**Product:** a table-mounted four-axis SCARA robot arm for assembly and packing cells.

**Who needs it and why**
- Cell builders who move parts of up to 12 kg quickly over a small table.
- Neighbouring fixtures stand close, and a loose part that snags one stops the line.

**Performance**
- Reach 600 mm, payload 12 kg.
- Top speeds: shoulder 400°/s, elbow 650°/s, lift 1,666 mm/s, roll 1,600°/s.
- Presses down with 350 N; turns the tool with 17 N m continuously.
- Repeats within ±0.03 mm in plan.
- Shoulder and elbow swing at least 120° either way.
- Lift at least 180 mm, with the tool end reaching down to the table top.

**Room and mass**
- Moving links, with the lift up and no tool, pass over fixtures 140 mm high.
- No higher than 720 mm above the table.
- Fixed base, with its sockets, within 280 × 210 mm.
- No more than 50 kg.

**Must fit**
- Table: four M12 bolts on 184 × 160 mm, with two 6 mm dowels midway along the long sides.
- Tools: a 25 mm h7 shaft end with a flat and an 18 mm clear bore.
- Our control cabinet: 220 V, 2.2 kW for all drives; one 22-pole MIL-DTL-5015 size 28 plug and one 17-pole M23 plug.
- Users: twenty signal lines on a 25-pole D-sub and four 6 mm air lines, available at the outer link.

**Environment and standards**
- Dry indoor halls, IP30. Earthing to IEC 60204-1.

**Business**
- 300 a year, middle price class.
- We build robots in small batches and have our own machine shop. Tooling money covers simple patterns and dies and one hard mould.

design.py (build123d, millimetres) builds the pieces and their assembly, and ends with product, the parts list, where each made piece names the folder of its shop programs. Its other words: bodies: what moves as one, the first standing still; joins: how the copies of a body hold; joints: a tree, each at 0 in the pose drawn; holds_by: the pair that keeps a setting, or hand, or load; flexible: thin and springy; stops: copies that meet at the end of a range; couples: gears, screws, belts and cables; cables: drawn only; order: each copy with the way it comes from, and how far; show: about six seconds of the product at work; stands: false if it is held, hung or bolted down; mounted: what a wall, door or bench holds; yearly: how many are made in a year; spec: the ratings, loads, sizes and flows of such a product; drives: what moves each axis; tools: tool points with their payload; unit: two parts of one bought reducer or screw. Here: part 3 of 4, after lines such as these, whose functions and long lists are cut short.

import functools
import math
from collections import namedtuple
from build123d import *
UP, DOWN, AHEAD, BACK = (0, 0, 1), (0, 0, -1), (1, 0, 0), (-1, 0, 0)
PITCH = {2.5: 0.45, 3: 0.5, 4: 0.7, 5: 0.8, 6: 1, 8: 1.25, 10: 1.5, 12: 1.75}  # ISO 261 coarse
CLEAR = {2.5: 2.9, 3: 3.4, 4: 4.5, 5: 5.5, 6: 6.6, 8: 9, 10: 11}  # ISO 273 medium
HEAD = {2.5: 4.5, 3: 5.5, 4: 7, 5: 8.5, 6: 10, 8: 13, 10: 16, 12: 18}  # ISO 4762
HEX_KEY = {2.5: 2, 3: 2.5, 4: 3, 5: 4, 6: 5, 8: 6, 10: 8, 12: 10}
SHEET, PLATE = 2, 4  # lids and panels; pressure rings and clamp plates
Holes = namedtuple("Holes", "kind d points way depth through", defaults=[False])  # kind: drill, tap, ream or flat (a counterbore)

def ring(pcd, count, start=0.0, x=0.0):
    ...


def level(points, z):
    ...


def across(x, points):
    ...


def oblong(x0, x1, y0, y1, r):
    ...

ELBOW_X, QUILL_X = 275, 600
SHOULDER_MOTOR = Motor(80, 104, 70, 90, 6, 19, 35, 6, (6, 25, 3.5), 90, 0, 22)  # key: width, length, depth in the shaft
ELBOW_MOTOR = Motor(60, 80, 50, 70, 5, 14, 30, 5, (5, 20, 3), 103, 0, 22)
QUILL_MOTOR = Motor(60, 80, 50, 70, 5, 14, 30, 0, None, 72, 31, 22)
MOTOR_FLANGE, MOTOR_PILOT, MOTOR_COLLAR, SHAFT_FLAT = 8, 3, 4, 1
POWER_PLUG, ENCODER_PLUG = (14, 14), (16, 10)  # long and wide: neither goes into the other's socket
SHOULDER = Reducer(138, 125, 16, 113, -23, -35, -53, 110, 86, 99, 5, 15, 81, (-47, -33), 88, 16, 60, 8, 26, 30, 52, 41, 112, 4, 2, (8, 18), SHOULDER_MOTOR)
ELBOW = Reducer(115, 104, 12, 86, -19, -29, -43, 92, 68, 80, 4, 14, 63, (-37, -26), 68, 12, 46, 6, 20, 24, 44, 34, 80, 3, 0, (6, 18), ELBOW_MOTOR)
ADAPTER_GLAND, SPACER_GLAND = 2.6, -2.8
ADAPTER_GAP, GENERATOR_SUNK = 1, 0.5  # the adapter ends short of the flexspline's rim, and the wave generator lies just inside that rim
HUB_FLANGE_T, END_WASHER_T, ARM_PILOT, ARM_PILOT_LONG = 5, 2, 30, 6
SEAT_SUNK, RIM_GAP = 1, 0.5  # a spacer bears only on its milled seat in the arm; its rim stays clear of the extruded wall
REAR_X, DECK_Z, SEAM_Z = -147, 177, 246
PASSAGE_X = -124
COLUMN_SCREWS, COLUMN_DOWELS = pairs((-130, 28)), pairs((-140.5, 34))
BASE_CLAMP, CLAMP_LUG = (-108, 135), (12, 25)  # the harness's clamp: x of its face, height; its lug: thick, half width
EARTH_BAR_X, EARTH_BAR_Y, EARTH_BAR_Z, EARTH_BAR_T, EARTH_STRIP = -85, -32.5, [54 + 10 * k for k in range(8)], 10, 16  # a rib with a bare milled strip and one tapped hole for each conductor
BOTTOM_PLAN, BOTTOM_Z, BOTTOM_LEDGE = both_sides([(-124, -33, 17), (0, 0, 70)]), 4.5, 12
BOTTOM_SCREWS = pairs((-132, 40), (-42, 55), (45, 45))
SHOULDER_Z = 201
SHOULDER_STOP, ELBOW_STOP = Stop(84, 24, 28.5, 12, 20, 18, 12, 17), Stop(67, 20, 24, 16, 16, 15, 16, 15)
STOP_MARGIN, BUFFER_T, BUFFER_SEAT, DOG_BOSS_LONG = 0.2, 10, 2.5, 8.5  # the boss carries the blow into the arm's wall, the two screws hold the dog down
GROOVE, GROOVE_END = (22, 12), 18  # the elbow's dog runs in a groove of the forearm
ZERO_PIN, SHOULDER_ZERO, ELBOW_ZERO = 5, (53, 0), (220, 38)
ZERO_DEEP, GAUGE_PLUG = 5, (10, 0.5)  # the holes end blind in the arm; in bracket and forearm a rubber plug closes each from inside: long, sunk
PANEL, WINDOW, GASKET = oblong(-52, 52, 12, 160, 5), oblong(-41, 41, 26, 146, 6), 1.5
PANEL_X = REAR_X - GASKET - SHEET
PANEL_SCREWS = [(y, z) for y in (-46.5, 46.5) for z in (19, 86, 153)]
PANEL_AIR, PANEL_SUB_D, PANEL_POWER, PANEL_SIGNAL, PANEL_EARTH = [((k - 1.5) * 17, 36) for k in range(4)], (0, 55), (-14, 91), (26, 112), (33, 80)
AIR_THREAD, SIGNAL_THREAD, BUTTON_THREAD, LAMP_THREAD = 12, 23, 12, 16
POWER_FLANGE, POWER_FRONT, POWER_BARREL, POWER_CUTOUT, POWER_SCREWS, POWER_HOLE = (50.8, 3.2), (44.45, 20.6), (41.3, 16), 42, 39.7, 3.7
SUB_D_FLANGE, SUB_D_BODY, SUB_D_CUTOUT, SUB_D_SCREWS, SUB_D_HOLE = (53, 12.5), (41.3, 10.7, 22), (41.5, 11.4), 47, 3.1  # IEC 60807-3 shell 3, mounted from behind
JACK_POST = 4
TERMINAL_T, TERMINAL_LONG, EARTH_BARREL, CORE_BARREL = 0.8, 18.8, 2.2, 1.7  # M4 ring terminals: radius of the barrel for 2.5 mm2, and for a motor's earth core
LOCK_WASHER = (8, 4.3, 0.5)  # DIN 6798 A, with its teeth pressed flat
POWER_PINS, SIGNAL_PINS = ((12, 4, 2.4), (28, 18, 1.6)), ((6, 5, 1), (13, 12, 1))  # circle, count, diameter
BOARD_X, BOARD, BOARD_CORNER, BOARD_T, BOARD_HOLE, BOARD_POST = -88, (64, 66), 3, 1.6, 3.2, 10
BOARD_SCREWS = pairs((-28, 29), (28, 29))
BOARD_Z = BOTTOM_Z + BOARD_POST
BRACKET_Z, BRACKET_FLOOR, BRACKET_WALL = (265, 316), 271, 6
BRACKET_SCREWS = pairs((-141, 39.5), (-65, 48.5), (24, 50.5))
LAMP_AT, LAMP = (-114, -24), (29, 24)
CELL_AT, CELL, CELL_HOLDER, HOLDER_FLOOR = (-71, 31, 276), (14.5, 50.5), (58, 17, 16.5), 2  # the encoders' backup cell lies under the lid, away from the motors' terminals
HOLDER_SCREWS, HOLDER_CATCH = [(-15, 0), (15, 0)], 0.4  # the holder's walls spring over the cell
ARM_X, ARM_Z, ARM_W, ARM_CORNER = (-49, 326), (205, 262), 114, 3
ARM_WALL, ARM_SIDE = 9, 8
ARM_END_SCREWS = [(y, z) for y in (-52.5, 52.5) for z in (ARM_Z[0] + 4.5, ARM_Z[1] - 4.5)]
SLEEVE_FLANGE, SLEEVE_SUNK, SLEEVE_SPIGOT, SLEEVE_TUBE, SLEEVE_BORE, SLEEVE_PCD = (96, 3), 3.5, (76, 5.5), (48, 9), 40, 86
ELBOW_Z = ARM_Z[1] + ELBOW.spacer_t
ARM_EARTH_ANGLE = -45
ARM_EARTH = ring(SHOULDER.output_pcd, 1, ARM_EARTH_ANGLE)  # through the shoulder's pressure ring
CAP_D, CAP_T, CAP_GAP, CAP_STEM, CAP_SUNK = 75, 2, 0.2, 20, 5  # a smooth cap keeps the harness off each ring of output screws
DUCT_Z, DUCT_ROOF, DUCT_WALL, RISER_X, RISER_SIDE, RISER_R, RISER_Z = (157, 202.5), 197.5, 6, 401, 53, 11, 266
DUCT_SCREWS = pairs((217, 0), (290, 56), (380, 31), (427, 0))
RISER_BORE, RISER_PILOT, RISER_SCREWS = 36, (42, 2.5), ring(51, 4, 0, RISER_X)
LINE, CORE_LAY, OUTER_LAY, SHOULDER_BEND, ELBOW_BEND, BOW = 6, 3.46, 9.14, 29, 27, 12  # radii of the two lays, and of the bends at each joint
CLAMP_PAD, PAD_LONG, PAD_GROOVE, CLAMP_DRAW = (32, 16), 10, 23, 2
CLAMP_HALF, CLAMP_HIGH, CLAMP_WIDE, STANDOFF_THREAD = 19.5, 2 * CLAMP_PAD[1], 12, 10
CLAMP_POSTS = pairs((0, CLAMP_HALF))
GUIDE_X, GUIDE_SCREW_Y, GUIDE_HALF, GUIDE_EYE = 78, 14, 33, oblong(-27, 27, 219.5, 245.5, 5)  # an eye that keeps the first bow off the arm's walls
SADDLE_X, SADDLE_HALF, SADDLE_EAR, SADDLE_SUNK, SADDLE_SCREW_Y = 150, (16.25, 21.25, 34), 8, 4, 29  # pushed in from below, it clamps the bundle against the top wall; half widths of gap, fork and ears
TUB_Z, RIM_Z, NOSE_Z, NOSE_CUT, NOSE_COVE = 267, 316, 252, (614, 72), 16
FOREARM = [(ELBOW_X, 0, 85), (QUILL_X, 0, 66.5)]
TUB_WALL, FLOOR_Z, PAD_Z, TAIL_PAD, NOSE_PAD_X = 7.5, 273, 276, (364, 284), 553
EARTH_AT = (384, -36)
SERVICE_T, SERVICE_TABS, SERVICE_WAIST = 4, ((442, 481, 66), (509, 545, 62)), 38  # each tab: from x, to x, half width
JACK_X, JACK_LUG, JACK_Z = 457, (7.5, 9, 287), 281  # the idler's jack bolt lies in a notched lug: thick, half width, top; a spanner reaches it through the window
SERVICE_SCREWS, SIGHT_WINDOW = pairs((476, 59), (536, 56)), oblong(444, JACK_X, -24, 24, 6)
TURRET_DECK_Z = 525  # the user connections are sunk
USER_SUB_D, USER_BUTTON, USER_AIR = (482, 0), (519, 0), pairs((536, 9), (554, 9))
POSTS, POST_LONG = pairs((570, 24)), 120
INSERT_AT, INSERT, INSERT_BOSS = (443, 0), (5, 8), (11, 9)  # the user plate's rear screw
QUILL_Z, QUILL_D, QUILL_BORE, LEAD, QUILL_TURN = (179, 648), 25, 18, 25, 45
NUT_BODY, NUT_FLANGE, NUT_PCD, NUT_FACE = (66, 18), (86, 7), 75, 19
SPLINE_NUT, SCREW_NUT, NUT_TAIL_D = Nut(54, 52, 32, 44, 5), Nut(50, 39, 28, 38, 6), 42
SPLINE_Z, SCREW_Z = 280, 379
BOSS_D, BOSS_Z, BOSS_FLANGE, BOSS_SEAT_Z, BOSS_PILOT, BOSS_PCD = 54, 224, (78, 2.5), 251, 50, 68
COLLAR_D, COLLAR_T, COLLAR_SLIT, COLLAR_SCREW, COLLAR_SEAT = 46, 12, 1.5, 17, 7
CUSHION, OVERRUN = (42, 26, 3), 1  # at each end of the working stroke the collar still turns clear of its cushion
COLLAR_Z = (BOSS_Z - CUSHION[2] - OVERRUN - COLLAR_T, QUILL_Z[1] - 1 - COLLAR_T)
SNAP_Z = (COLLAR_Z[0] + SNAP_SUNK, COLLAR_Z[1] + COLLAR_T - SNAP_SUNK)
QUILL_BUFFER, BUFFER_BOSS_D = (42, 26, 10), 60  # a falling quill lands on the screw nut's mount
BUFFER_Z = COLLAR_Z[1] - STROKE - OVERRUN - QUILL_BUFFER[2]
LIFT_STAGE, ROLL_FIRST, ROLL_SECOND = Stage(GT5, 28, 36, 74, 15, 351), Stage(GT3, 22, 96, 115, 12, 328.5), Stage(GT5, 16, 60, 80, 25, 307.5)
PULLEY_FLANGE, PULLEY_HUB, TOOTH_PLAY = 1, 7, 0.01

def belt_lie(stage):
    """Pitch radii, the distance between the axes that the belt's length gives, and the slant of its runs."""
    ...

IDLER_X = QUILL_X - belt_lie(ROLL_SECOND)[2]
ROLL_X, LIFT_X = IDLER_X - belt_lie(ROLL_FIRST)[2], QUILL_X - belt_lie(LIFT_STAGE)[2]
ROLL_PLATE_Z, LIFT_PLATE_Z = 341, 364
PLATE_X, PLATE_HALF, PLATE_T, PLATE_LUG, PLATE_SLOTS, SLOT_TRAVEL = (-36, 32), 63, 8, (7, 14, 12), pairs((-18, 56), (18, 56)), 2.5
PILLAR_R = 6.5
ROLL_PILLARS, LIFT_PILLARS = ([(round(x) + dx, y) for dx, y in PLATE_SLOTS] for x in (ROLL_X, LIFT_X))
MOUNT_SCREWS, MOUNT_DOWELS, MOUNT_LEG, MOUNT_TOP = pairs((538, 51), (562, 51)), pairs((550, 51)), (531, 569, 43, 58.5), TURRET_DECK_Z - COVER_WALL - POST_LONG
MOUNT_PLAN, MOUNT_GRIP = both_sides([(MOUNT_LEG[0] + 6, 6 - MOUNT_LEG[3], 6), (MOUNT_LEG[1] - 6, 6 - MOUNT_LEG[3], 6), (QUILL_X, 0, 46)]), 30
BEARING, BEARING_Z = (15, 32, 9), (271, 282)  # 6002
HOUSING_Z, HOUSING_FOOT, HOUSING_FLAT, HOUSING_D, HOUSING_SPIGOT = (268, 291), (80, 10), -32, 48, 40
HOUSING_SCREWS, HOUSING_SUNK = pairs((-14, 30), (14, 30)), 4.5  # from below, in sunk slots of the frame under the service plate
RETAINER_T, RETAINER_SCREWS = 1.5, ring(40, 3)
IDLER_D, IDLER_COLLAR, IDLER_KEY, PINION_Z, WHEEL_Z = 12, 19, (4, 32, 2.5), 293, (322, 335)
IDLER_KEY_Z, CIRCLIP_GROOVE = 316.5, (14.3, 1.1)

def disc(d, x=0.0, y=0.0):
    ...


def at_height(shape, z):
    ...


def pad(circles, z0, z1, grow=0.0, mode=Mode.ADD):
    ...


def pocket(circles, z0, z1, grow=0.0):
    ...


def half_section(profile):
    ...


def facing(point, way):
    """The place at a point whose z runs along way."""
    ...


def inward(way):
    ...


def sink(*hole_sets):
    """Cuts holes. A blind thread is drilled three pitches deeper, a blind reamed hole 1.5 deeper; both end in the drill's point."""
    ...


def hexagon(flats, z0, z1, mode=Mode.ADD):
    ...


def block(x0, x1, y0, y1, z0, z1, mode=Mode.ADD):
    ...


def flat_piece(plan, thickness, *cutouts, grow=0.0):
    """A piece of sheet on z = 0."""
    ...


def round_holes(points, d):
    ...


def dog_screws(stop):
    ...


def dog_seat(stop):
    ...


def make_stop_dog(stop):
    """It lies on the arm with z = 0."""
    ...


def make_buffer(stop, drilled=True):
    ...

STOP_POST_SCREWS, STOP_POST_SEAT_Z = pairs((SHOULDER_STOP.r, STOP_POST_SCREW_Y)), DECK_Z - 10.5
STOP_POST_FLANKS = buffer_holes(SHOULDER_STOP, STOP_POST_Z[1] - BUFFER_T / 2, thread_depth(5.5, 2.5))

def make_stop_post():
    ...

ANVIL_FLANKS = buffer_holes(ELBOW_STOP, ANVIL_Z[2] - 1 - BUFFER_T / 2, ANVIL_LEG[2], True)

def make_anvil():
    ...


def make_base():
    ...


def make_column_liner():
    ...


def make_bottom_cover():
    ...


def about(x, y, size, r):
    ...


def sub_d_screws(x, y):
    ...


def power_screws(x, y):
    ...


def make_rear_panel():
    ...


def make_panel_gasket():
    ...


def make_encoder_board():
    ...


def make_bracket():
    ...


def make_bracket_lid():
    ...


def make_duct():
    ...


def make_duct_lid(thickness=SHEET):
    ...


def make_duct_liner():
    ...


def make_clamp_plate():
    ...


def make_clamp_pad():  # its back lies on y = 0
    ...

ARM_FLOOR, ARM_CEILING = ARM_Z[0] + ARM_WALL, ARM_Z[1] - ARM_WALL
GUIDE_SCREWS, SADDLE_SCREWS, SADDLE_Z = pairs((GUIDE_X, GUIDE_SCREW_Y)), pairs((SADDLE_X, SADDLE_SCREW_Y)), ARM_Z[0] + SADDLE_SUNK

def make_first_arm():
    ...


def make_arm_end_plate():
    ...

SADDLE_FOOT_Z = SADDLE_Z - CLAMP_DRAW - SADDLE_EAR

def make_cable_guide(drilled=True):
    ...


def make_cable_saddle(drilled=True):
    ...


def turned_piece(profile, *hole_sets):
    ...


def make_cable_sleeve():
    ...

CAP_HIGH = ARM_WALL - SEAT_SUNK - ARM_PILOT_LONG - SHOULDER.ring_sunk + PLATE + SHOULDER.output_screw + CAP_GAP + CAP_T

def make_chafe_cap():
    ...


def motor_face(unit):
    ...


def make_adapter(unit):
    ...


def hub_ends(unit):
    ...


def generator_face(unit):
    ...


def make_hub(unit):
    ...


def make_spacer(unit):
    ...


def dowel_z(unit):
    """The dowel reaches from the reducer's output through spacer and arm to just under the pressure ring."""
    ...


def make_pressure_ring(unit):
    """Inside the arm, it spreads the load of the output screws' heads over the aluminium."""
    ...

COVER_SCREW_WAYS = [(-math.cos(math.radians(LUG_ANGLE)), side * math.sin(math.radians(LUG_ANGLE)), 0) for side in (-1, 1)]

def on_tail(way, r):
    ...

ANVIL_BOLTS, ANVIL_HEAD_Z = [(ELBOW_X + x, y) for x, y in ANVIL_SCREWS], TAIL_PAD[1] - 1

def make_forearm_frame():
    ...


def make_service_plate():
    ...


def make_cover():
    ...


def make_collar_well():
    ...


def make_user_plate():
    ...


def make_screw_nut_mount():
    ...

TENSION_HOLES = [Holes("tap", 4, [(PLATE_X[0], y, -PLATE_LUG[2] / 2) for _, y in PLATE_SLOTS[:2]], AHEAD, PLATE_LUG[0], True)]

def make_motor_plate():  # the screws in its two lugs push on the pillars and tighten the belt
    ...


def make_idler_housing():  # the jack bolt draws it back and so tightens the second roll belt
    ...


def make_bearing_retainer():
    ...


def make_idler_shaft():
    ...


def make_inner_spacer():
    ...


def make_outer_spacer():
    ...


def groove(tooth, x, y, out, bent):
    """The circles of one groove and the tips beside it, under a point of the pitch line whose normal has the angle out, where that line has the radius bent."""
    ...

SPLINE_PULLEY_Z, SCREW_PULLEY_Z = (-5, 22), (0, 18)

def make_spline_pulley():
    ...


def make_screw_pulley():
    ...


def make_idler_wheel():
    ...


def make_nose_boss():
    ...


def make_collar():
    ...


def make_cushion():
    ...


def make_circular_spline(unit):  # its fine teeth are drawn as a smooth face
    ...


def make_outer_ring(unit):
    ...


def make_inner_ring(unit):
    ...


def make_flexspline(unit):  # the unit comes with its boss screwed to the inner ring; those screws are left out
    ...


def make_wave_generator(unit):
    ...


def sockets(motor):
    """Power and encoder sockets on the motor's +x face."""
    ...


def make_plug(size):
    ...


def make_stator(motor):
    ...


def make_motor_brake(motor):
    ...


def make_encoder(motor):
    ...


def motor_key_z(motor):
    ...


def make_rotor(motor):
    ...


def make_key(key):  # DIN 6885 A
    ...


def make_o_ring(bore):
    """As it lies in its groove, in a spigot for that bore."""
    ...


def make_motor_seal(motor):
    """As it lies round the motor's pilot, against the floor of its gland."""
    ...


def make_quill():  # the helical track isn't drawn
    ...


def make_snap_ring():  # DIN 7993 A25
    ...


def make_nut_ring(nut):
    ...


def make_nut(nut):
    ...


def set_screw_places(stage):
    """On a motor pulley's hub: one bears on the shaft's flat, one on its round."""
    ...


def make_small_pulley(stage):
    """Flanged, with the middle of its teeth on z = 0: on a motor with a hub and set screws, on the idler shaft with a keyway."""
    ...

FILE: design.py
def belt_start(stage, large_turn):
    """How far along the loop a tooth lies in the large pulley's first groove."""
    _, r2, centres, slant = belt_lie(stage)
    return centres * math.cos(slant) + r2 * (math.pi / 2 - slant - math.radians(large_turn))


def small_turn(stage, large_turn):
    """The angle at which the small pulley then meshes."""
    r1, r2, centres, slant = belt_lie(stage)
    return math.degrees(slant - math.pi / 2 - (belt_start(stage, large_turn) - 2 * centres * math.cos(slant) - r2 * (math.pi - 2 * slant)) / r1) % (360 / stage.small)


def make_belt(stage, large_turn):
    """Round the small pulley at the origin and the large one on +x."""
    (r1, r2, centres, slant), tooth = belt_lie(stage), stage.tooth
    run, wrap = centres * math.cos(slant), r2 * (math.pi - 2 * slant)

    def tooth_at(s):
        s %= stage.belt * tooth.pitch
        along = min(s, run) / run - min(max(s - run - wrap, 0), run) / run
        angle = math.pi / 2 - slant - min(max(s - run, 0), wrap) / r2 - max(s - 2 * run - wrap, 0) / r1
        r = r1 + (r2 - r1) * along
        bent = r2 if run <= s <= run + wrap else r1 if s >= 2 * run + wrap else math.inf
        return groove(tooth, centres * along + r * math.cos(angle), r * math.sin(angle), angle, bent)

    teeth = [circle for k in range(stage.belt) for circle in tooth_at(belt_start(stage, large_turn) - k * tooth.pitch)]
    with BuildPart() as belt:
        pad([(0, 0, r1), (centres, 0, r2)], -stage.wide / 2, stage.wide / 2, tooth.back)
        pocket(teeth, -stage.wide / 2, stage.wide / 2, TOOTH_PLAY)
    return belt.part


def make_tube(outer, bore, long):
    return flat_piece(disc(outer), long, disc(bore))


def make_circlip():  # DIN 471 15 x 1
    with BuildPart() as clip:
        pad(disc(17.8, 0, 0.4), 0, 1)
        pad(oblong(-5, 5, -10.5, -5, 1), 0, 1)
        pocket(disc(CIRCLIP_GROOVE[0]), 0, 1)
        block(-1.65, 1.65, -12, 0, 0, 1, Mode.SUBTRACT)
        sink(Holes("drill", 1.7, [(x, -8.8, 0) for x in (-3.35, 3.35)], UP, 1, True))
    return clip.part


@functools.cache
def make_screw(standard, m, long):
    """The head bears on z = 0; a set screw's top lies there."""
    r, tip = m / 2, [(0, -long), (m / 2, -long, 0.12 * m)]
    head = {"ISO4762": [(r, 0), (HEAD[m] / 2, 0), (HEAD[m] / 2, m, 0.1 * m), (0, m)], "ISO4026": [(r, 0), (0, 0)], "ISO4017": [(r, 0), (0, 0)],
            "ISO7380": [(r, 0), (0.95 * m, 0), (0.95 * m, 0.08 * m), (0.86 * m, 0.24 * m), (0.66 * m, 0.43 * m), (0.38 * m, 0.55 * m), (0, 0.55 * m)],
            "ISO7045": [(r, 0), (0.95 * m, 0), (0.95 * m, 0.32 * m), (0.8 * m, 0.56 * m), (0.55 * m, 0.74 * m), (0, 0.74 * m)]}[standard]
    top = head[-1][1]
    with BuildPart() as screw:
        revolve(half_section(tip + head), Axis.Z)
        if standard == "ISO4017":
            hexagon(HEAD[m], 0, 0.7 * m)
        elif standard == "ISO7045":
            block(-0.45 * m, 0.45 * m, -0.1 * m, 0.1 * m, top - 0.4 * m, top, Mode.SUBTRACT)
            block(-0.1 * m, 0.1 * m, -0.45 * m, 0.45 * m, top - 0.4 * m, top, Mode.SUBTRACT)
        else:
            hexagon(HEX_KEY[m] if standard == "ISO4762" else m / 2 + 0.4 * (standard == "ISO7380"), top, top - (0.55 if standard == "ISO4762" else 0.35) * m, Mode.SUBTRACT)
    return screw.part


def make_hex_nut(m, flats, high):
    with BuildPart() as nut:
        hexagon(flats, 0, high)
        pocket(disc(m), 0, high)
    return nut.part


def make_dowel(d, long):  # ISO 2338
    return turned_piece([(0, 0), (d / 2, 0, d / 10), (d / 2, long, d / 10), (0, long)])


def make_standoff(m, flats, long, stud):
    """Stands on z = 0, with a stud below or tapped right through."""
    with BuildPart() as standoff:
        hexagon(flats, 0, long)
        if stud:
            pad(disc(m), -stud, 0)
        pocket(disc(m), long, max(long - STANDOFF_THREAD, 1) if stud else 0)
    return standoff.part


def make_gauge_plug():  # as it lies in its hole; its end stands out, to pull it by
    return flat_piece(disc(ZERO_PIN), GAUGE_PLUG[0])


def make_insert():  # heat-set, M4
    with BuildPart() as insert:
        pad(disc(INSERT[0]), 0, -INSERT[1])
        pocket(disc(4), 0, -INSERT[1])
    return insert.part


CELL_PLACE = Pos(-CELL[1] / 2, 0, HOLDER_FLOOR + 3 + CELL[0] / 2) * Rot(0, 90, 0)  # in its cradle, clear of the sunk screw heads


def make_cell():  # IEC 14505, size AA
    r, long = CELL[0] / 2, CELL[1]
    return turned_piece([(0, 0), (r, 0, 0.5), (r, long - 1.2, 0.5), (2.5, long - 1.2), (2.5, long), (0, long)])


def make_cell_holder():  # its contacts are drawn as its end walls
    with BuildPart() as holder:
        pad(about(0, 0, CELL_HOLDER, 1), 0, CELL_HOLDER[2])
        add(CELL_PLACE * Solid.make_cylinder(CELL[0] / 2, CELL[1]), mode=Mode.SUBTRACT)
        block(-CELL[1] / 2, CELL[1] / 2, HOLDER_CATCH - CELL[0] / 2, CELL[0] / 2 - HOLDER_CATCH, CELL_PLACE.position.Z, CELL_HOLDER[2], Mode.SUBTRACT)
        sink(Holes("flat", 5.5, level(HOLDER_SCREWS, HOLDER_FLOOR), UP, 5), Holes("drill", CLEAR[2.5], level(HOLDER_SCREWS, 0), UP, HOLDER_FLOOR, True))
    return holder.part


def make_lamp():
    r, high = LAMP[0] / 2, LAMP[1]
    with BuildPart() as lamp:
        pad(disc(LAMP[0]), 0, high)
        fillet(at_height(lamp.part, high), r - 0.5)
        pad(disc(LAMP_THREAD), -12, 0)
        pad(disc(LAMP_THREAD - 3), -18, -12)
    return lamp.part


def make_air_fitting():
    """A bulkhead union for 6 mm tube: its head bears on z = 0."""
    with BuildPart() as fitting:
        hexagon(14, 0, 4)
        revolve(half_section([(0, -18), (5, -18), (5, -16.5), (4, -16.5), (4, -15), (AIR_THREAD / 2, -15), (AIR_THREAD / 2, 4), (4, 4), (4, 6), (5.5, 6), (5.5, 7.5), (0, 7.5)]), Axis.Z)
        revolve(half_section([(0, -18), (LINE / 2, -18), (LINE / 2, -6), (2, -6), (2, -4), (LINE / 2, -4), (LINE / 2, 7.5), (0, 7.5)]), Axis.Z, mode=Mode.SUBTRACT)
    return fitting.part


def key_and_pins(bore, top, pins):
    """Inside a receptacle's shell, on the insert's face."""
    block(-1, 1, bore / 2 - 1.2, bore / 2 + 0.5, 6, top - 1)
    for circle, count, d in pins:
        for pin in round_holes(ring(circle, count), d):
            pad(pin, 6, top - 4)


def make_signal_connector():
    """A keyed M23 receptacle: its flange bears on z = 0."""
    r = SIGNAL_THREAD / 2
    with BuildPart() as connector:
        hexagon(SIGNAL_THREAD + 4, 0, 3)
        revolve(half_section([(0, -14), (r - 2.5, -14), (r - 2.5, -9), (r, -9), (r, 17, 0.6), (r - 2, 17), (r - 2, 6), (0, 6)]), Axis.Z)
        key_and_pins(SIGNAL_THREAD - 4, 17, SIGNAL_PINS)
    return connector.part


def make_power_connector():
    """Its square flange bears on z = 0."""
    (square, thick), (thread, front), (barrel, deep) = POWER_FLANGE, POWER_FRONT, POWER_BARREL
    top, bore = thick + front, thread - 6
    with BuildPart() as connector:
        pad(about(0, 0, (square, square), 3), 0, thick)
        revolve(half_section([(0, -deep), (barrel / 2, -deep, 0.6), (barrel / 2, 0), (thread / 2, 0), (thread / 2, top, 0.8), (bore / 2, top), (bore / 2, 6), (0, 6)]), Axis.Z)
        key_and_pins(bore, top, POWER_PINS)
        sink(Holes("drill", POWER_HOLE, level(power_screws(0, 0), 0), UP, thick, True))
    return connector.part


def make_sub_d():
    """A 25-way socket whose wires are crimped in behind a low cap. z = 0 is the sheet's outer face; its flange, with two nuts, bears on the inner one."""
    back, top = -SHEET - 1, 6 - SHEET
    with BuildPart() as connector:
        pad(about(0, 0, SUB_D_FLANGE, 1), back, -SHEET)
        pad([(-16.5, -2, 2), (16.5, -2, 2), (17.2, 2, 2), (-17.2, 2, 2)], -SHEET, top)
        pad(about(0, 0, SUB_D_BODY, 2), -SUB_D_BODY[2], back)
        for nut in round_holes(sub_d_screws(0, 0), 5):
            pad(nut, back - 3, back)
        sink(Holes("drill", 3, level(sub_d_screws(0, 0), -SHEET), DOWN, 4, True), Holes("flat", 1.1, [((k - 12) * 1.385, 1.42 * (-1) ** k, top) for k in range(25)], DOWN, 4))
    return connector.part


def make_button_body():
    return turned_piece([(0, -18), (5, -18), (5, -12), (BUTTON_THREAD / 2, -12), (BUTTON_THREAD / 2, 0), (7, 0), (7, 1.5, 0.8), (4.6, 1.5), (4.6, -2.5), (0, -2.5)])


def make_button_cap():
    return turned_piece([(0, -1), (4.5, -1), (4.5, 1.8, 0.25), (0, 1.8)])


def make_ring_terminal(barrel):
    with BuildPart() as terminal:
        pad([(0, 0, 4.25), (9, 0, 0.75 * barrel)], 0, TERMINAL_T)
        add(Solid.make_cylinder(barrel, 11, Plane((TERMINAL_LONG - 11, 0, barrel), z_dir=AHEAD)))
        pocket(disc(4.3), 0, 1)
    return terminal.part


def make_ball_bearing_ring(outer):  # 6002
    return make_tube(BEARING[1], 21, BEARING[2]) if outer else make_tube(20.4, BEARING[0], BEARING[2])


def make_fastener(name):
    """A standard screw, nut, washer or dowel by its designation."""
    standard, size = name.split()
    m, *long = map(float, size.strip("M").split("x"))
    if standard == "ISO2338":
        return make_dowel(m, *long)
    if standard == "ISO7089":
        return make_tube(2 * m, m + 0.3, 1)
    return make_hex_nut(m, HEAD[m], 0.8 * m) if standard == "ISO4032" else make_screw(standard, m, *long)


# ======== Where the pieces stand ========

HERE, FLIP = Location(), Rot(180, 0, 0)
UNIT_AT = {SHOULDER: Pos(0, 0, SHOULDER_Z), ELBOW: Pos(ELBOW_X, 0, ELBOW_Z) * FLIP}
ROTOR_AT = {unit: place * Pos(0, 0, motor_face(unit)) for unit, place in UNIT_AT.items()}
IDLER_TURN, LIFT_TURN = small_turn(ROLL_SECOND, QUILL_TURN), small_turn(LIFT_STAGE, 0)
ROLL_TURN = small_turn(ROLL_FIRST, IDLER_TURN)
ROLL_PLATE_AT, LIFT_PLATE_AT = Pos(ROLL_X, 0, ROLL_PLATE_Z), Pos(LIFT_X, 0, LIFT_PLATE_Z)
MOTOR_AT = {"Shoulder": ROTOR_AT[SHOULDER] * Rot(0, 0, 180), "Elbow": ROTOR_AT[ELBOW], "Lift": LIFT_PLATE_AT * Pos(0, 0, PLATE_T) * Rot(0, 0, -90) * FLIP, "Roll": ROLL_PLATE_AT * Pos(0, 0, PLATE_T) * Rot(0, 0, 180) * FLIP}
MOTORS = {"Shoulder": SHOULDER_MOTOR, "Elbow": ELBOW_MOTOR, "Lift": QUILL_MOTOR, "Roll": QUILL_MOTOR}
PLUGS_AT = {axis: [place * socket_at for socket_at in sockets(MOTORS[axis])] for axis, place in MOTOR_AT.items()}
ROLL_PULLEY_AT, LIFT_PULLEY_AT = Pos(ROLL_X, 0, ROLL_FIRST.z) * Rot(0, 0, ROLL_TURN), Pos(LIFT_X, 0, LIFT_STAGE.z) * Rot(0, 0, LIFT_TURN)
HOUSING_AT, IDLER_AT, QUILL_AT = Pos(IDLER_X, 0), Pos(IDLER_X, 0) * Rot(0, 0, IDLER_TURN), Pos(QUILL_X, 0) * Rot(0, 0, QUILL_TURN)
SPLINE_RING_AT, SPLINE_NUT_AT, SCREW_NUT_AT = Pos(QUILL_X, 0, SPLINE_Z), QUILL_AT * Pos(0, 0, SPLINE_Z), Pos(QUILL_X, 0, SCREW_Z) * FLIP
SLEEVES_AT = [Pos(0, 0, ARM_Z[1] - SLEEVE_SUNK), Pos(ELBOW_X, 0, ARM_Z[0] + SLEEVE_SUNK) * FLIP]
COLLARS_AT = [QUILL_AT * Pos(0, 0, z) for z in COLLAR_Z]
CLAMPS_AT = [place * Rot(0, -90, 0) for place in (Pos(BASE_CLAMP[0], 0, BASE_CLAMP[1]), ROLL_PLATE_AT * Pos(PLATE_X[0], 0, PLATE_T / 2))]
PADS_AT = [seat * side * Plane.YZ.offset(-PAD_LONG / 2).location for seat in (*CLAMPS_AT, Pos(SADDLE_X, 0, ARM_CEILING) * FLIP) for side in (HERE, Pos(0, 0, CLAMP_HIGH) * FLIP)]
GUIDE_AT, SADDLE_AT = (Plane.YZ.offset(x - CLAMP_WIDE / 2).location for x in (GUIDE_X, SADDLE_X))
RINGS_AT = {unit: place * Pos(0, 0, unit.spacer_t + ARM_WALL - unit.ring_sunk) for unit, place in UNIT_AT.items()}
CAPS_AT = [place * Pos(0, 0, unit.spacer_t + SEAT_SUNK + ARM_PILOT_LONG) for unit, place in UNIT_AT.items()]
USER_Z, LID_Z = TURRET_DECK_Z + SHEET, BRACKET_Z[1] - SHEET
BAR_AT = [facing((EARTH_BAR_X, EARTH_BAR_Y, z), BACK) for z in EARTH_BAR_Z]

EARTHS_AT = [facing((PANEL_X + SHEET, *PANEL_EARTH), AHEAD) * Rot(0, 0, -90), Pos(*EARTH_AT, PAD_Z) * Rot(0, 0, -110), RINGS_AT[SHOULDER] * Pos(*ARM_EARTH[0], PLATE) * Rot(0, 0, ARM_EARTH_ANGLE), *BAR_AT[:4]]
CORES_AT, EARTH_NUT_AT = BAR_AT[4:], facing((PANEL_X, *PANEL_EARTH), BACK)
LOCK_WASHERS_AT = [place * Pos(0, 0, TERMINAL_T) for place in EARTHS_AT + CORES_AT] + [EARTH_NUT_AT]
EARTH_HEADS = [place * Pos(0, 0, LOCK_WASHER[2]) for place in LOCK_WASHERS_AT]


def heads(points, way, place=HERE):
    return [place * facing(point, way) for point in points]


def behind_sheet(places):
    """Where the nut of a part stands that goes through a lid or panel."""
    return [place * Pos(0, 0, -SHEET) * FLIP for place in places]


def key_place(shaft, key, z):
    return Plane((shaft / 2 - key[2], 0, z), x_dir=UP, z_dir=AHEAD).location


AIR_AT = heads(across(PANEL_X, PANEL_AIR), BACK) + heads(level(USER_AIR, USER_Z), UP)
SUB_DS_AT = [facing((PANEL_X, *PANEL_SUB_D), BACK), Pos(*USER_SUB_D, USER_Z)]
POWER_AT, SIGNAL_AT = heads(across(PANEL_X, [PANEL_POWER, PANEL_SIGNAL]), BACK)
LAMP_PLACE, BUTTON_AT = Pos(*LAMP_AT, BRACKET_Z[1]), Pos(*USER_BUTTON, USER_Z)
STOP_POST_AT, ANVIL_AT = Rot(0, 0, 180), Pos(ELBOW_X, 0)
STOPS = {"Shoulder": SHOULDER_STOP, "Elbow": ELBOW_STOP}
DOGS_AT = {"Shoulder": Pos(0, 0, ARM_Z[0]) * FLIP, "Elbow": Pos(ELBOW_X, 0, ARM_Z[1]) * Rot(0, 0, 180)}
BUFFERS_AT = {axis: [at * facing(*holes.points, inward(holes.way)) for holes in flanks] for axis, at, flanks in (("Shoulder", STOP_POST_AT, STOP_POST_FLANKS), ("Elbow", ANVIL_AT, ANVIL_FLANKS))}
BOARD_POSTS = [(BOARD_X + x, y) for x, y in BOARD_SCREWS]
GAUGE_PLUGS_AT = [Pos(*SHOULDER_ZERO, BRACKET_Z[0] + GAUGE_PLUG[1]), Pos(*ELBOW_ZERO, TUB_Z + GROOVE[1] + GAUGE_PLUG[1])]
PLATE_SEATS = level(ROLL_PILLARS, ROLL_PLATE_Z + PLATE_T) + level(LIFT_PILLARS, LIFT_PLATE_Z + PLATE_T)
HOUSING_SEATS = level(HOUSING_SCREWS, TUB_Z + HOUSING_SUNK)
TENSION_TIPS = [(x - PILLAR_R - 0.13, y, top - PLATE_LUG[2] / 2) for pillars, top in ((ROLL_PILLARS, ROLL_PLATE_Z), (LIFT_PILLARS, LIFT_PLATE_Z)) for x, y in pillars[:2]]


def joint_screws(axis, unit, flange_z, flange_way, output, adapter):
    at, motor = UNIT_AT[unit], unit.motor
    return {f"{axis} flange screw": ("ISO4762 M5x20", heads(level(ring(unit.pcd, unit.screws, 15 * (unit is ELBOW)), flange_z), flange_way, at)),
            f"{axis} output screw": (f"ISO4762 M{unit.output_screw}x{output}", heads(level(ring(unit.output_pcd, 8, 22.5), PLATE), UP, RINGS_AT[unit])),
            f"{axis} dowel": ("ISO2338 {}x{}".format(*unit.dowel), [at * Pos(-unit.output_pcd / 2, 0, dowel_z(unit))]),
            f"{axis} adapter screw": (f"ISO4762 M{unit.adapter_screw}x{adapter}", heads(level(ring(unit.adapter_pcd, 8, 22.5), motor_face(unit)), DOWN, at)),
            f"{axis} hub screw": ("ISO4762 M4x12", heads(level(ring(unit.hub_pcd, 4, 45), generator_face(unit) - HUB_FLANGE_T), DOWN, at)),
            f"{axis} shaft screw": (f"ISO4762 M{motor.end_screw}x12", [at * Pos(0, 0, hub_ends(unit)[1] + END_WASHER_T)])}


# Cap screws are of class 12.9, button heads of 10.9, the collars' pan heads of 8.8. Those in the drives, stops, harness clamps and collars, and the set screws, go in with medium threadlocker.
FASTENERS = {
    **joint_screws("Shoulder", SHOULDER, SHOULDER.seat, UP, 25, 25),
    **joint_screws("Elbow", ELBOW, ELBOW.back, DOWN, 25, 20),
    **{f"{axis} motor screw": (f"ISO4762 M{motor.screw}x16", heads(level(ring(motor.pcd, 4, 45), -MOTOR_FLANGE), DOWN, MOTOR_AT[axis])) for axis, motor in MOTORS.items()},
    "Column screw": ("ISO4762 M8x40", heads(level(COLUMN_SCREWS, BRACKET_FLOOR), UP)),
    "Column dowel": ("ISO2338 4x12", heads(level(COLUMN_DOWELS, SEAM_Z - 6), UP)),
    "Bracket lid screw": ("ISO7380 M2.5x8", heads(level(BRACKET_SCREWS, BRACKET_Z[1]), UP)),
    "Panel screw": ("ISO7380 M4x10", heads(across(PANEL_X, PANEL_SCREWS), BACK)),
    "Receptacle screw": ("ISO7380 M3x10", heads(level(power_screws(0, 0), POWER_FLANGE[1]), UP, POWER_AT)),
    "Receptacle nut": ("ISO4032 M3", behind_sheet(heads(level(power_screws(0, 0), 0), UP, POWER_AT))),
    "Earth stud": ("ISO4762 M4x16", EARTH_HEADS[:1]),
    "Earth nut": ("ISO4032 M4", EARTH_HEADS[-1:]),
    "Bottom screw": ("ISO7380 M3x6", heads(level(BOTTOM_SCREWS, BOTTOM_Z - SHEET), DOWN)),
    "Board screw": ("ISO7380 M3x6", heads(level(BOARD_POSTS, BOTTOM_Z - SHEET), DOWN) + heads(level(BOARD_POSTS, BOARD_Z + BOARD_T), UP)),
    **{f"{axis} stop bolt": (f"ISO4762 M8x{stop.screw_long}", heads(level(dog_screws(stop), dog_seat(stop)), UP, DOGS_AT[axis])) for axis, stop in STOPS.items()},
    "Stop post screw": ("ISO4762 M10x20", heads(level(STOP_POST_SCREWS, STOP_POST_SEAT_Z), UP, STOP_POST_AT)),
    "Anvil screw": ("ISO4762 M4x20", heads(level(ANVIL_BOLTS, ANVIL_HEAD_Z), UP)),
    "Buffer screw": ("ISO4762 M2.5x8", [place * Pos(0, 0, BUFFER_SEAT) for places in BUFFERS_AT.values() for place in places]),
    "Chafe cap screw": ("ISO4762 M4x16", [place * Pos(0, 0, CAP_HIGH - CAP_SUNK) for place in CAPS_AT]),
    "End plate screw": ("ISO7380 M2.5x8", heads(across(ARM_X[0] - SHEET, ARM_END_SCREWS), BACK) + heads(across(ARM_X[1] + SHEET, ARM_END_SCREWS), AHEAD)),
    "Sleeve screw": ("ISO7380 M3x8", [head for at in SLEEVES_AT for head in heads(level(ring(SLEEVE_PCD, 4, 45), SLEEVE_FLANGE[1]), UP, at)]),
    "Clamp screw": ("ISO7380 M3x12", [head for at in CLAMPS_AT for head in heads(level(CLAMP_POSTS, CLAMP_HIGH + PLATE), UP, at)]),
    "Guide screw": ("ISO7380 M2.5x16", heads(level(GUIDE_SCREWS, ARM_Z[1]), UP)),
    "Saddle screw": ("ISO7380 M3x16", heads(level(SADDLE_SCREWS, SADDLE_FOOT_Z), DOWN)),
    "Holder screw": ("ISO7380 M2.5x8", heads(level(HOLDER_SCREWS, HOLDER_FLOOR), UP, Pos(*CELL_AT))),
    "Riser screw": ("ISO4762 M4x20", heads(level(RISER_SCREWS, PAD_Z), UP)),
    "Duct lid screw": ("ISO7380 M2.5x8", heads(level(DUCT_SCREWS, DUCT_Z[0]), DOWN)),
    "Earth screw": ("ISO4762 M4x10", EARTH_HEADS[1:-1]),
    "Service screw": ("ISO7380 M3x10", heads(level(SERVICE_SCREWS, TUB_Z - SERVICE_T), DOWN)),
    "Boss screw": ("ISO7380 M3x8", heads(level(ring(BOSS_PCD, 4, 45, QUILL_X), BOSS_SEAT_Z - BOSS_FLANGE[1]), DOWN)),
    "Nut flange screw": ("ISO4762 M5x16", [head for at in (SPLINE_RING_AT, SCREW_NUT_AT) for head in heads(level(ring(NUT_PCD, 6), NUT_FLANGE[1]), UP, at)]),
    "Spline pulley screw": ("ISO4762 M5x30", heads(level(ring(SPLINE_NUT.pcd, 6), NUT_FACE + SPLINE_PULLEY_Z[1]), UP, SPLINE_NUT_AT)),
    "Screw pulley screw": ("ISO4762 M6x25", heads(level(ring(SCREW_NUT.pcd, 6), NUT_FACE + SCREW_PULLEY_Z[1]), UP, SCREW_NUT_AT)),
    "Mount screw": ("ISO4762 M6x40", heads(level(MOUNT_SCREWS, LIFT_PLATE_Z + MOUNT_GRIP), UP)),
    "Mount dowel": ("ISO2338 4x12", heads(level(MOUNT_DOWELS, LIFT_PLATE_Z - 6), UP)),
    "Plate washer": ("ISO7089 M5", heads(PLATE_SEATS, UP)),
    "Plate screw": ("ISO4762 M5x20", heads(PLATE_SEATS, UP, Pos(0, 0, 1))),
    "Tension screw": ("ISO4762 M4x16", heads(TENSION_TIPS, BACK, Pos(-16, 0))),
    "Tension nut": ("ISO4032 M4", [head for at in (ROLL_PLATE_AT, LIFT_PLATE_AT) for head in heads(TENSION_HOLES[0].points, BACK, at)]),
    "Housing washer": ("ISO7089 M5", heads(HOUSING_SEATS, DOWN, HOUSING_AT)),
    "Housing screw": ("ISO7380 M5x16", heads(HOUSING_SEATS, DOWN, HOUSING_AT * Pos(0, 0, -1))),
    "Jack bolt": ("ISO4017 M4x20", heads([(JACK_X, 0, JACK_Z)], BACK)),
    "Retainer screw": ("ISO7380 M3x8", heads(level(RETAINER_SCREWS, HOUSING_Z[1] + RETAINER_T), UP, HOUSING_AT)),
    "Idler shaft screw": ("ISO7380 M5x10", [IDLER_AT * Pos(0, 0, WHEEL_Z[1] + END_WASHER_T)]),
    "Roll set screw": ("ISO4026 M4x5", [ROLL_PULLEY_AT * place for place in set_screw_places(ROLL_FIRST)]),
    "Lift set screw": ("ISO4026 M4x5", [LIFT_PULLEY_AT * place for place in set_screw_places(LIFT_STAGE)]),
    "Collar screw": ("ISO7045 M5x16", [at * facing((COLLAR_SCREW, -COLLAR_SEAT, COLLAR_T / 2), (0, -1, 0)) for at in COLLARS_AT]),
    "Cover screw": ("ISO7380 M4x12", [facing(on_tail(way, FOREARM[0][2] - 0.13), way) for way in COVER_SCREW_WAYS]),
    "User plate screw": ("ISO7380 M4x12", heads(level(POSTS + [INSERT_AT], USER_Z), UP)),
}


def fitted(name):
    designation, places = FASTENERS[name]
    piece = make_fastener(designation)
    return [(place, piece) for place in places]


if __name__ == "__main__":
    sleeve, clamp_plate, end_plate, motor_plate, collar, snap_ring = make_cable_sleeve(), make_clamp_plate(), make_arm_end_plate(), make_motor_plate(), make_collar(), make_snap_ring()
    terminal, sub_d, air_fitting, inner_ring, outer_ring = make_ring_terminal(EARTH_BARREL), make_sub_d(), make_air_fitting(), make_ball_bearing_ring(False), make_ball_bearing_ring(True)
    clamp_post, board_post, cover_post, jack_post = make_standoff(3, 5.5, CLAMP_HIGH - CLAMP_DRAW, 6), make_standoff(3, 5.5, BOARD_POST, 0), make_standoff(4, 7, POST_LONG, 8), make_standoff(3, 5, JACK_POST, 6)
    power_plug, encoder_plug, air_nut, clamp_pad, chafe_cap = make_plug(POWER_PLUG), make_plug(ENCODER_PLUG), make_hex_nut(AIR_THREAD, 14, 3), make_clamp_pad(), make_chafe_cap()
    shoulder_buffer, elbow_buffer, core_terminal, lock_washer = make_buffer(SHOULDER_STOP), make_buffer(ELBOW_STOP), make_ring_terminal(CORE_BARREL), make_tube(*LOCK_WASHER)
    gauge_plug = make_gauge_plug()
    assembly = Compound(children=[
        HERE * make_base(),  # Base-1
        Pos(0, 0, BOTTOM_Z - SHEET) * make_bottom_cover(),  # Bottom cover-1
        Pos(BOARD_X, 0, BOARD_Z) * make_encoder_board(),  # Encoder board-1
        *[place * board_post for place in heads(level(BOARD_POSTS, BOTTOM_Z), UP)],  # Board post
        Plane.YZ.offset(PANEL_X).location * make_rear_panel(),  # Rear panel-1
        Plane.YZ.offset(REAR_X - GASKET).location * make_panel_gasket(),  # Panel gasket-1
        POWER_AT * make_power_connector(),  # Power connector-1
        SIGNAL_AT * make_signal_connector(),  # Signal connector-1
        behind_sheet([SIGNAL_AT])[0] * make_hex_nut(SIGNAL_THREAD, SIGNAL_THREAD + 4, 4),  # Signal nut-1
        *[place * air_fitting for place in AIR_AT],  # Air fitting
        *[place * air_nut for place in behind_sheet(AIR_AT)],  # Air fitting nut
        *[place * sub_d for place in SUB_DS_AT],  # User socket
        *[place * jack_post for at in SUB_DS_AT for place in heads(level(sub_d_screws(0, 0), 0), UP, at)],  # Jack post
        *[place * terminal for place in EARTHS_AT],  # Earth terminal
        *[place * core_terminal for place in CORES_AT],  # Motor earth terminal
        *[place * lock_washer for place in LOCK_WASHERS_AT],  # Earth washer
        *[place * power_plug for place, _ in PLUGS_AT.values()],  # Motor plug
        *[place * encoder_plug for _, place in PLUGS_AT.values()],  # Encoder plug
        STOP_POST_AT * make_stop_post(),  # Shoulder stop post-1
        *[place * shoulder_buffer for place in BUFFERS_AT["Shoulder"]],  # Shoulder buffer
        Pos(PASSAGE_X, 0) * make_column_liner(),  # Column liner-1
        HERE * make_bracket(),  # Shoulder bracket-1
        Pos(0, 0, LID_Z) * make_bracket_lid(),  # Bracket lid-1
        LAMP_PLACE * make_lamp(),  # Lamp-1
        behind_sheet([LAMP_PLACE])[0] * make_hex_nut(LAMP_THREAD, 19, 3),  # Lamp nut-1
        Pos(*CELL_AT) * make_cell_holder(),  # Cell holder-1
        Pos(*CELL_AT) * CELL_PLACE * make_cell(),  # Backup cell-1
        *[place * gauge_plug for place in GAUGE_PLUGS_AT],  # Gauge plug
        *[place * clamp_post for at in CLAMPS_AT for place in heads(level(CLAMP_POSTS, 0), UP, at)],  # Clamp post
        *[place * Pos(0, 0, CLAMP_HIGH) * clamp_plate for place in CLAMPS_AT],  # Clamp plate
        *[place * clamp_pad for place in PADS_AT],  # Clamp pad
        UNIT_AT[SHOULDER] * make_circular_spline(SHOULDER),  # Shoulder circular spline-1
        UNIT_AT[SHOULDER] * make_outer_ring(SHOULDER),  # Shoulder outer ring-1
        UNIT_AT[SHOULDER] * make_inner_ring(SHOULDER),  # Shoulder inner ring-1
        UNIT_AT[SHOULDER] * make_flexspline(SHOULDER),  # Shoulder flexspline-1
        UNIT_AT[SHOULDER] * Pos(0, 0, GENERATOR_SUNK) * make_wave_generator(SHOULDER),  # Shoulder wave generator-1
        UNIT_AT[SHOULDER] * make_adapter(SHOULDER),  # Shoulder adapter-1
        UNIT_AT[SHOULDER] * Pos(0, 0, SHOULDER.long + ADAPTER_GLAND) * make_o_ring(SHOULDER.seal),  # Shoulder adapter seal-1
        ROTOR_AT[SHOULDER] * make_motor_seal(SHOULDER_MOTOR),  # Shoulder motor seal-1
        UNIT_AT[SHOULDER] * make_hub(SHOULDER),  # Shoulder hub-1
        UNIT_AT[SHOULDER] * make_spacer(SHOULDER),  # Shoulder spacer-1
        UNIT_AT[SHOULDER] * Pos(0, 0, SPACER_GLAND) * make_o_ring(SHOULDER.bore),  # Shoulder spacer seal-1
        MOTOR_AT["Shoulder"] * make_stator(SHOULDER_MOTOR),  # Shoulder stator-1
        MOTOR_AT["Shoulder"] * make_encoder(SHOULDER_MOTOR),  # Shoulder encoder-1
        ROTOR_AT[SHOULDER] * make_rotor(SHOULDER_MOTOR),  # Shoulder rotor-1
        ROTOR_AT[SHOULDER] * key_place(SHOULDER_MOTOR.shaft, SHOULDER_MOTOR.key, motor_key_z(SHOULDER_MOTOR)) * make_key(SHOULDER_MOTOR.key),  # Shoulder key-1
        UNIT_AT[SHOULDER] * Pos(0, 0, hub_ends(SHOULDER)[1]) * make_tube(22, 6.6, END_WASHER_T),  # Shoulder end washer-1
        HERE * make_first_arm(),  # First arm-1
        *[Plane.YZ.offset(x).location * end_plate for x in (ARM_X[0] - SHEET, ARM_X[1])],  # Arm end plate
        *[place * sleeve for place in SLEEVES_AT],  # Cable sleeve
        GUIDE_AT * make_cable_guide(),  # Cable guide-1
        SADDLE_AT * make_cable_saddle(),  # Cable saddle-1
        RINGS_AT[SHOULDER] * make_pressure_ring(SHOULDER),  # Shoulder pressure ring-1
        RINGS_AT[ELBOW] * make_pressure_ring(ELBOW),  # Elbow pressure ring-1
        *[place * chafe_cap for place in CAPS_AT],  # Chafe cap
        DOGS_AT["Shoulder"] * make_stop_dog(SHOULDER_STOP),  # Shoulder stop dog-1
        DOGS_AT["Elbow"] * make_stop_dog(ELBOW_STOP),  # Elbow stop dog-1
        ANVIL_AT * make_anvil(),  # Elbow anvil-1
        *[place * elbow_buffer for place in BUFFERS_AT["Elbow"]],  # Elbow buffer
        UNIT_AT[ELBOW] * make_circular_spline(ELBOW),  # Elbow circular spline-1
        UNIT_AT[ELBOW] * make_outer_ring(ELBOW),  # Elbow outer ring-1
        UNIT_AT[ELBOW] * make_inner_ring(ELBOW),  # Elbow inner ring-1
        UNIT_AT[ELBOW] * make_flexspline(ELBOW),  # Elbow flexspline-1
        UNIT_AT[ELBOW] * Pos(0, 0, GENERATOR_SUNK) * make_wave_generator(ELBOW),  # Elbow wave generator-1
        UNIT_AT[ELBOW] * make_adapter(ELBOW),  # Elbow adapter-1
        UNIT_AT[ELBOW] * Pos(0, 0, ELBOW.long + ADAPTER_GLAND) * make_o_ring(ELBOW.seal),  # Elbow adapter seal-1
        ROTOR_AT[ELBOW] * make_motor_seal(ELBOW_MOTOR),  # Elbow motor seal-1
        UNIT_AT[ELBOW] * make_hub(ELBOW),  # Elbow hub-1
        UNIT_AT[ELBOW] * make_spacer(ELBOW),  # Elbow spacer-1
        UNIT_AT[ELBOW] * Pos(0, 0, SPACER_GLAND) * make_o_ring(ELBOW.bore),  # Elbow spacer seal-1
        MOTOR_AT["Elbow"] * make_stator(ELBOW_MOTOR),  # Elbow stator-1
        MOTOR_AT["Elbow"] * make_encoder(ELBOW_MOTOR),  # Elbow encoder-1
        ROTOR_AT[ELBOW] * make_rotor(ELBOW_MOTOR),  # Elbow rotor-1
        ROTOR_AT[ELBOW] * key_place(ELBOW_MOTOR.shaft, ELBOW_MOTOR.key, motor_key_z(ELBOW_MOTOR)) * make_key(ELBOW_MOTOR.key),  # Elbow key-1
        UNIT_AT[ELBOW] * Pos(0, 0, hub_ends(ELBOW)[1]) * make_tube(18, 5.5, END_WASHER_T),  # Elbow end washer-1
        HERE * make_forearm_frame(),  # Forearm frame-1
        HERE * make_duct(),  # Elbow duct-1
        Pos(0, 0, DUCT_Z[0]) * make_duct_lid(),  # Duct lid-1
        Pos(0, 0, DUCT_Z[0] + SHEET) * make_duct_liner(),  # Duct liner-1
        Pos(0, 0, TUB_Z - SERVICE_T) * make_service_plate(),  # Service plate-1
        HERE * make_cover(),  # Cover-1
        Pos(*INSERT_AT, TURRET_DECK_Z) * make_insert(),  # Cover insert-1
        *[place * cover_post for place in heads(level(POSTS, MOUNT_TOP), UP)],  # Cover post
        Pos(QUILL_X, 0, TURRET_DECK_Z) * make_collar_well(),  # Collar well-1
        Pos(0, 0, TURRET_DECK_Z) * make_user_plate(),  # User plate-1
        BUTTON_AT * make_button_body(),  # Brake button-1
        BUTTON_AT * make_button_cap(),  # Brake button cap-1
        behind_sheet([BUTTON_AT])[0] * make_hex_nut(BUTTON_THREAD, 14, 3),  # Button nut-1
        *[place * motor_plate for place in (ROLL_PLATE_AT, LIFT_PLATE_AT)],  # Motor plate
        MOTOR_AT["Roll"] * make_stator(QUILL_MOTOR),  # Roll stator-1
        MOTOR_AT["Roll"] * make_motor_brake(QUILL_MOTOR),  # Roll brake-1
        MOTOR_AT["Roll"] * make_encoder(QUILL_MOTOR),  # Roll encoder-1
        ROLL_PLATE_AT * Pos(0, 0, PLATE_T) * Rot(0, 0, ROLL_TURN) * FLIP * make_rotor(QUILL_MOTOR),  # Roll rotor-1
        ROLL_PULLEY_AT * make_small_pulley(ROLL_FIRST),  # Roll motor pulley-1
        Pos(ROLL_X, 0, ROLL_FIRST.z) * make_belt(ROLL_FIRST, IDLER_TURN),  # First roll belt-1
        HOUSING_AT * make_idler_housing(),  # Idler housing-1
        *[HOUSING_AT * Pos(0, 0, z) * outer_ring for z in BEARING_Z],  # Idler bearing outer ring
        *[IDLER_AT * Pos(0, 0, z) * inner_ring for z in BEARING_Z],  # Idler bearing inner ring
        HOUSING_AT * Pos(0, 0, HOUSING_Z[1]) * make_bearing_retainer(),  # Bearing retainer-1
        IDLER_AT * make_idler_shaft(),  # Idler shaft-1
        IDLER_AT * Pos(0, 0, BEARING_Z[0] + BEARING[2]) * make_inner_spacer(),  # Inner spacer-1
        HOUSING_AT * Pos(0, 0, BEARING_Z[0] + BEARING[2]) * make_outer_spacer(),  # Outer spacer-1
        IDLER_AT * Pos(0, 0, BEARING_Z[0] - 1) * make_circlip(),  # Circlip-1
        IDLER_AT * key_place(IDLER_D, IDLER_KEY, IDLER_KEY_Z) * make_key(IDLER_KEY),  # Idler key-1
        IDLER_AT * Pos(0, 0, ROLL_SECOND.z) * make_small_pulley(ROLL_SECOND),  # Idler pinion-1
        IDLER_AT * make_idler_wheel(),  # Idler wheel-1
        IDLER_AT * Pos(0, 0, WHEEL_Z[1]) * make_tube(18, 5.5, END_WASHER_T),  # Idler end washer-1
        Pos(IDLER_X, 0, ROLL_SECOND.z) * make_belt(ROLL_SECOND, QUILL_TURN),  # Second roll belt-1
        SPLINE_RING_AT * make_nut_ring(SPLINE_NUT),  # Spline nut ring-1
        SPLINE_NUT_AT * make_nut(SPLINE_NUT),  # Spline nut-1
        SPLINE_NUT_AT * Pos(0, 0, NUT_FACE) * make_spline_pulley(),  # Spline pulley-1
        MOTOR_AT["Lift"] * make_stator(QUILL_MOTOR),  # Lift stator-1
        MOTOR_AT["Lift"] * make_motor_brake(QUILL_MOTOR),  # Lift brake-1
        MOTOR_AT["Lift"] * make_encoder(QUILL_MOTOR),  # Lift encoder-1
        LIFT_PLATE_AT * Pos(0, 0, PLATE_T) * Rot(0, 0, LIFT_TURN) * FLIP * make_rotor(QUILL_MOTOR),  # Lift rotor-1
        LIFT_PULLEY_AT * make_small_pulley(LIFT_STAGE),  # Lift motor pulley-1
        Pos(LIFT_X, 0, LIFT_STAGE.z) * make_belt(LIFT_STAGE, 0),  # Lift belt-1
        HERE * make_screw_nut_mount(),  # Screw nut mount-1
        SCREW_NUT_AT * make_nut_ring(SCREW_NUT),  # Screw nut ring-1
        SCREW_NUT_AT * make_nut(SCREW_NUT),  # Screw nut-1
        SCREW_NUT_AT * Pos(0, 0, NUT_FACE) * make_screw_pulley(),  # Screw pulley-1
        QUILL_AT * Pos(0, 0, QUILL_Z[0]) * make_quill(),  # Quill-1
        Pos(QUILL_X, 0) * make_nose_boss(),  # Nose boss-1
        Pos(QUILL_X, 0, BOSS_Z - CUSHION[2]) * make_cushion(),  # Cushion-1
        Pos(QUILL_X, 0, BUFFER_Z) * make_tube(*QUILL_BUFFER),  # Quill buffer-1
        *[QUILL_AT * Pos(0, 0, z) * snap_ring for z in SNAP_Z],  # Snap ring
        *[place * collar for place in COLLARS_AT],  # Collar
        *[place * piece for place, piece in fitted("Shoulder flange screw")],  # Shoulder flange screw
        *[place * piece for place, piece in fitted("Shoulder output screw")],  # Shoulder output screw
        *[place * piece for place, piece in fitted("Shoulder dowel")],  # Shoulder dowel
        *[place * piece for place, piece in fitted("Shoulder adapter screw")],  # Shoulder adapter screw
        *[place * piece for place, piece in fitted("Shoulder hub screw")],  # Shoulder hub screw
        *[place * piece for place, piece in fitted("Shoulder shaft screw")],  # Shoulder shaft screw
        *[place * piece for place, piece in fitted("Elbow flange screw")],  # Elbow flange screw
        *[place * piece for place, piece in fitted("Elbow output screw")],  # Elbow output screw
        *[place * piece for place, piece in fitted("Elbow dowel")],  # Elbow dowel
        *[place * piece for place, piece in fitted("Elbow adapter screw")],  # Elbow adapter screw
        *[place * piece for place, piece in fitted("Elbow hub screw")],  # Elbow hub screw
        *[place * piece for place, piece in fitted("Elbow shaft screw")],  # Elbow shaft screw
        *[place * piece for place, piece in fitted("Shoulder motor screw")],  # Shoulder motor screw
        *[place * piece for place, piece in fitted("Elbow motor screw")],  # Elbow motor screw
        *[place * piece for place, piece in fitted("Lift motor screw")],  # Lift motor screw
        *[place * piece for place, piece in fitted("Roll motor screw")],  # Roll motor screw
        *[place * piece for place, piece in fitted("Column screw")],  # Column screw
        *[place * piece for place, piece in fitted("Column dowel")],  # Column dowel
        *[place * piece for place, piece in fitted("Bracket lid screw")],  # Bracket lid screw
        *[place * piece for place, piece in fitted("Panel screw")],  # Panel screw
        *[place * piece for place, piece in fitted("Receptacle screw")],  # Receptacle screw
        *[place * piece for place, piece in fitted("Receptacle nut")],  # Receptacle nut
        *[place * piece for place, piece in fitted("Earth stud")],  # Earth stud
        *[place * piece for place, piece in fitted("Earth nut")],  # Earth nut
        *[place * piece for place, piece in fitted("Bottom screw")],  # Bottom screw
        *[place * piece for place, piece in fitted("Board screw")],  # Board screw
        *[place * piece for place, piece in fitted("Shoulder stop bolt")],  # Shoulder stop bolt
        *[place * piece for place, piece in fitted("Elbow stop bolt")],  # Elbow stop bolt
        *[place * piece for place, piece in fitted("Stop post screw")],  # Stop post screw
        *[place * piece for place, piece in fitted("Anvil screw")],  # Anvil screw
        *[place * piece for place, piece in fitted("Buffer screw")],  # Buffer screw
        *[place * piece for place, piece in fitted("Chafe cap screw")],  # Chafe cap screw
        *[place * piece for place, piece in fitted("End plate screw")],  # End plate screw
        *[place * piece for place, piece in fitted("Sleeve screw")],  # Sleeve screw
        *[place * piece for place, piece in fitted("Clamp screw")],  # Clamp screw
        *[place * piece for place, piece in fitted("Guide screw")],  # Guide screw
        *[place * piece for place, piece in fitted("Saddle screw")],  # Saddle screw
        *[place * piece for place, piece in fitted("Holder screw")],  # Holder screw
        *[place * piece for place, piece in fitted("Riser screw")],  # Riser screw
        *[place * piece for place, piece in fitted("Duct lid screw")],  # Duct lid screw
        *[place * piece for place, piece in fitted("Earth screw")],  # Earth screw
        *[place * piece for place, piece in fitted("Service screw")],  # Service screw
        *[place * piece for place, piece in fitted("Boss screw")],  # Boss screw
        *[place * piece for place, piece in fitted("Nut flange screw")],  # Nut flange screw
        *[place * piece for place, piece in fitted("Spline pulley screw")],  # Spline pulley screw
        *[place * piece for place, piece in fitted("Screw pulley screw")],  # Screw pulley screw
        *[place * piece for place, piece in fitted("Mount screw")],  # Mount screw
        *[place * piece for place, piece in fitted("Mount dowel")],  # Mount dowel
        *[place * piece for place, piece in fitted("Plate washer")],  # Plate washer
        *[place * piece for place, piece in fitted("Plate screw")],  # Plate screw
        *[place * piece for place, piece in fitted("Tension screw")],  # Tension screw
        *[place * piece for place, piece in fitted("Tension nut")],  # Tension nut
        *[place * piece for place, piece in fitted("Housing washer")],  # Housing washer
        *[place * piece for place, piece in fitted("Housing screw")],  # Housing screw
        *[place * piece for place, piece in fitted("Jack bolt")],  # Jack bolt

        *[place * piece for place, piece in fitted("Retainer screw")],  # Retainer screw
        *[place * piece for place, piece in fitted("Idler shaft screw")],  # Idler shaft screw
        *[place * piece for place, piece in fitted("Roll set screw")],  # Roll set screw
        *[place * piece for place, piece in fitted("Lift set screw")],  # Lift set screw
        *[place * piece for place, piece in fitted("Collar screw")],  # Collar screw
        *[place * piece for place, piece in fitted("Cover screw")],  # Cover screw
        *[place * piece for place, piece in fitted("User plate screw")],  # User plate screw
    ])


# ======== The product ========

COUNTS = {**{name: len(places) for name, (_, places) in FASTENERS.items()}, "Board post": 4, "Cover post": 2, "Shoulder buffer": 2, "Elbow buffer": 2, "Chafe cap": 2, "Motor earth terminal": 4, "Snap ring": 2, "Gauge plug": 2, "Arm end plate": 2, "Cable sleeve": 2, "Motor plate": 2,
          "Idler bearing outer ring": 2, "Idler bearing inner ring": 2, "Collar": 2}


def copies(*names):
    """Every copy of each name; (name, first, last) gives some of them."""
    spans = [(name, 1, COUNTS.get(name, 1)) if isinstance(name, str) else name for name in names]
    return [f"{name}-{k}" for name, *span in spans for k in range(span[0], span[-1] + 1)]


def of(axis, *names):
    return [f"{axis} {name}" for name in names]


def made(folder, material, finish):
    return {"folder": folder, "material": material, "finish": finish}


def bought(name, material, finish, grams, *threads):
    return {"bought": name, "material": material, "finish": finish, "grams": grams, **({"threads": [thread for group in threads for thread in group]} if threads else {})}


def threads(d, points, way, long, male=False, pitch=None):
    return [{"male": male, "d": d, "pitch": pitch or PITCH[d], "from": list(point), "to": [p + long * w for p, w in zip(point, way)]} for point in points]


def panel_thread(d, long):
    return threads(d, [(0, 0, 0)], DOWN, long, True, 1)


def panel_nut(d, high, grams):
    return bought(f"panel nut M{d} x 1", "brass", "nickel", grams, threads(d, [(0, 0, 0)], UP, high, False, 1))


def standoff(m, long, stud, grams):
    if not stud:
        return bought(f"hexagon standoff M{m} x {long}, tapped through", "brass", "nickel", grams, threads(m, [(0, 0, 0)], UP, long))
    return bought(f"male-female hexagon standoff M{m} x {long} + {stud}", "brass", "nickel", grams, threads(m, [(0, 0, 0)], DOWN, stud, True), threads(m, [(0, 0, long)], DOWN, min(STANDOFF_THREAD, long - 1)))


def motor_pieces(axis, name, *grams):
    motor, parts = MOTORS[axis], ("stator", "rotor", "encoder", "brake")
    end = [threads(motor.end_screw, [(0, 0, motor.shaft_long)], DOWN, 12)] if motor.end_screw else []
    return {f"{axis} {part}": bought(name, "steel", "steel" if part == "rotor" else "black paint", weight, *end * (part == "rotor")) for part, weight in zip(parts, grams)}
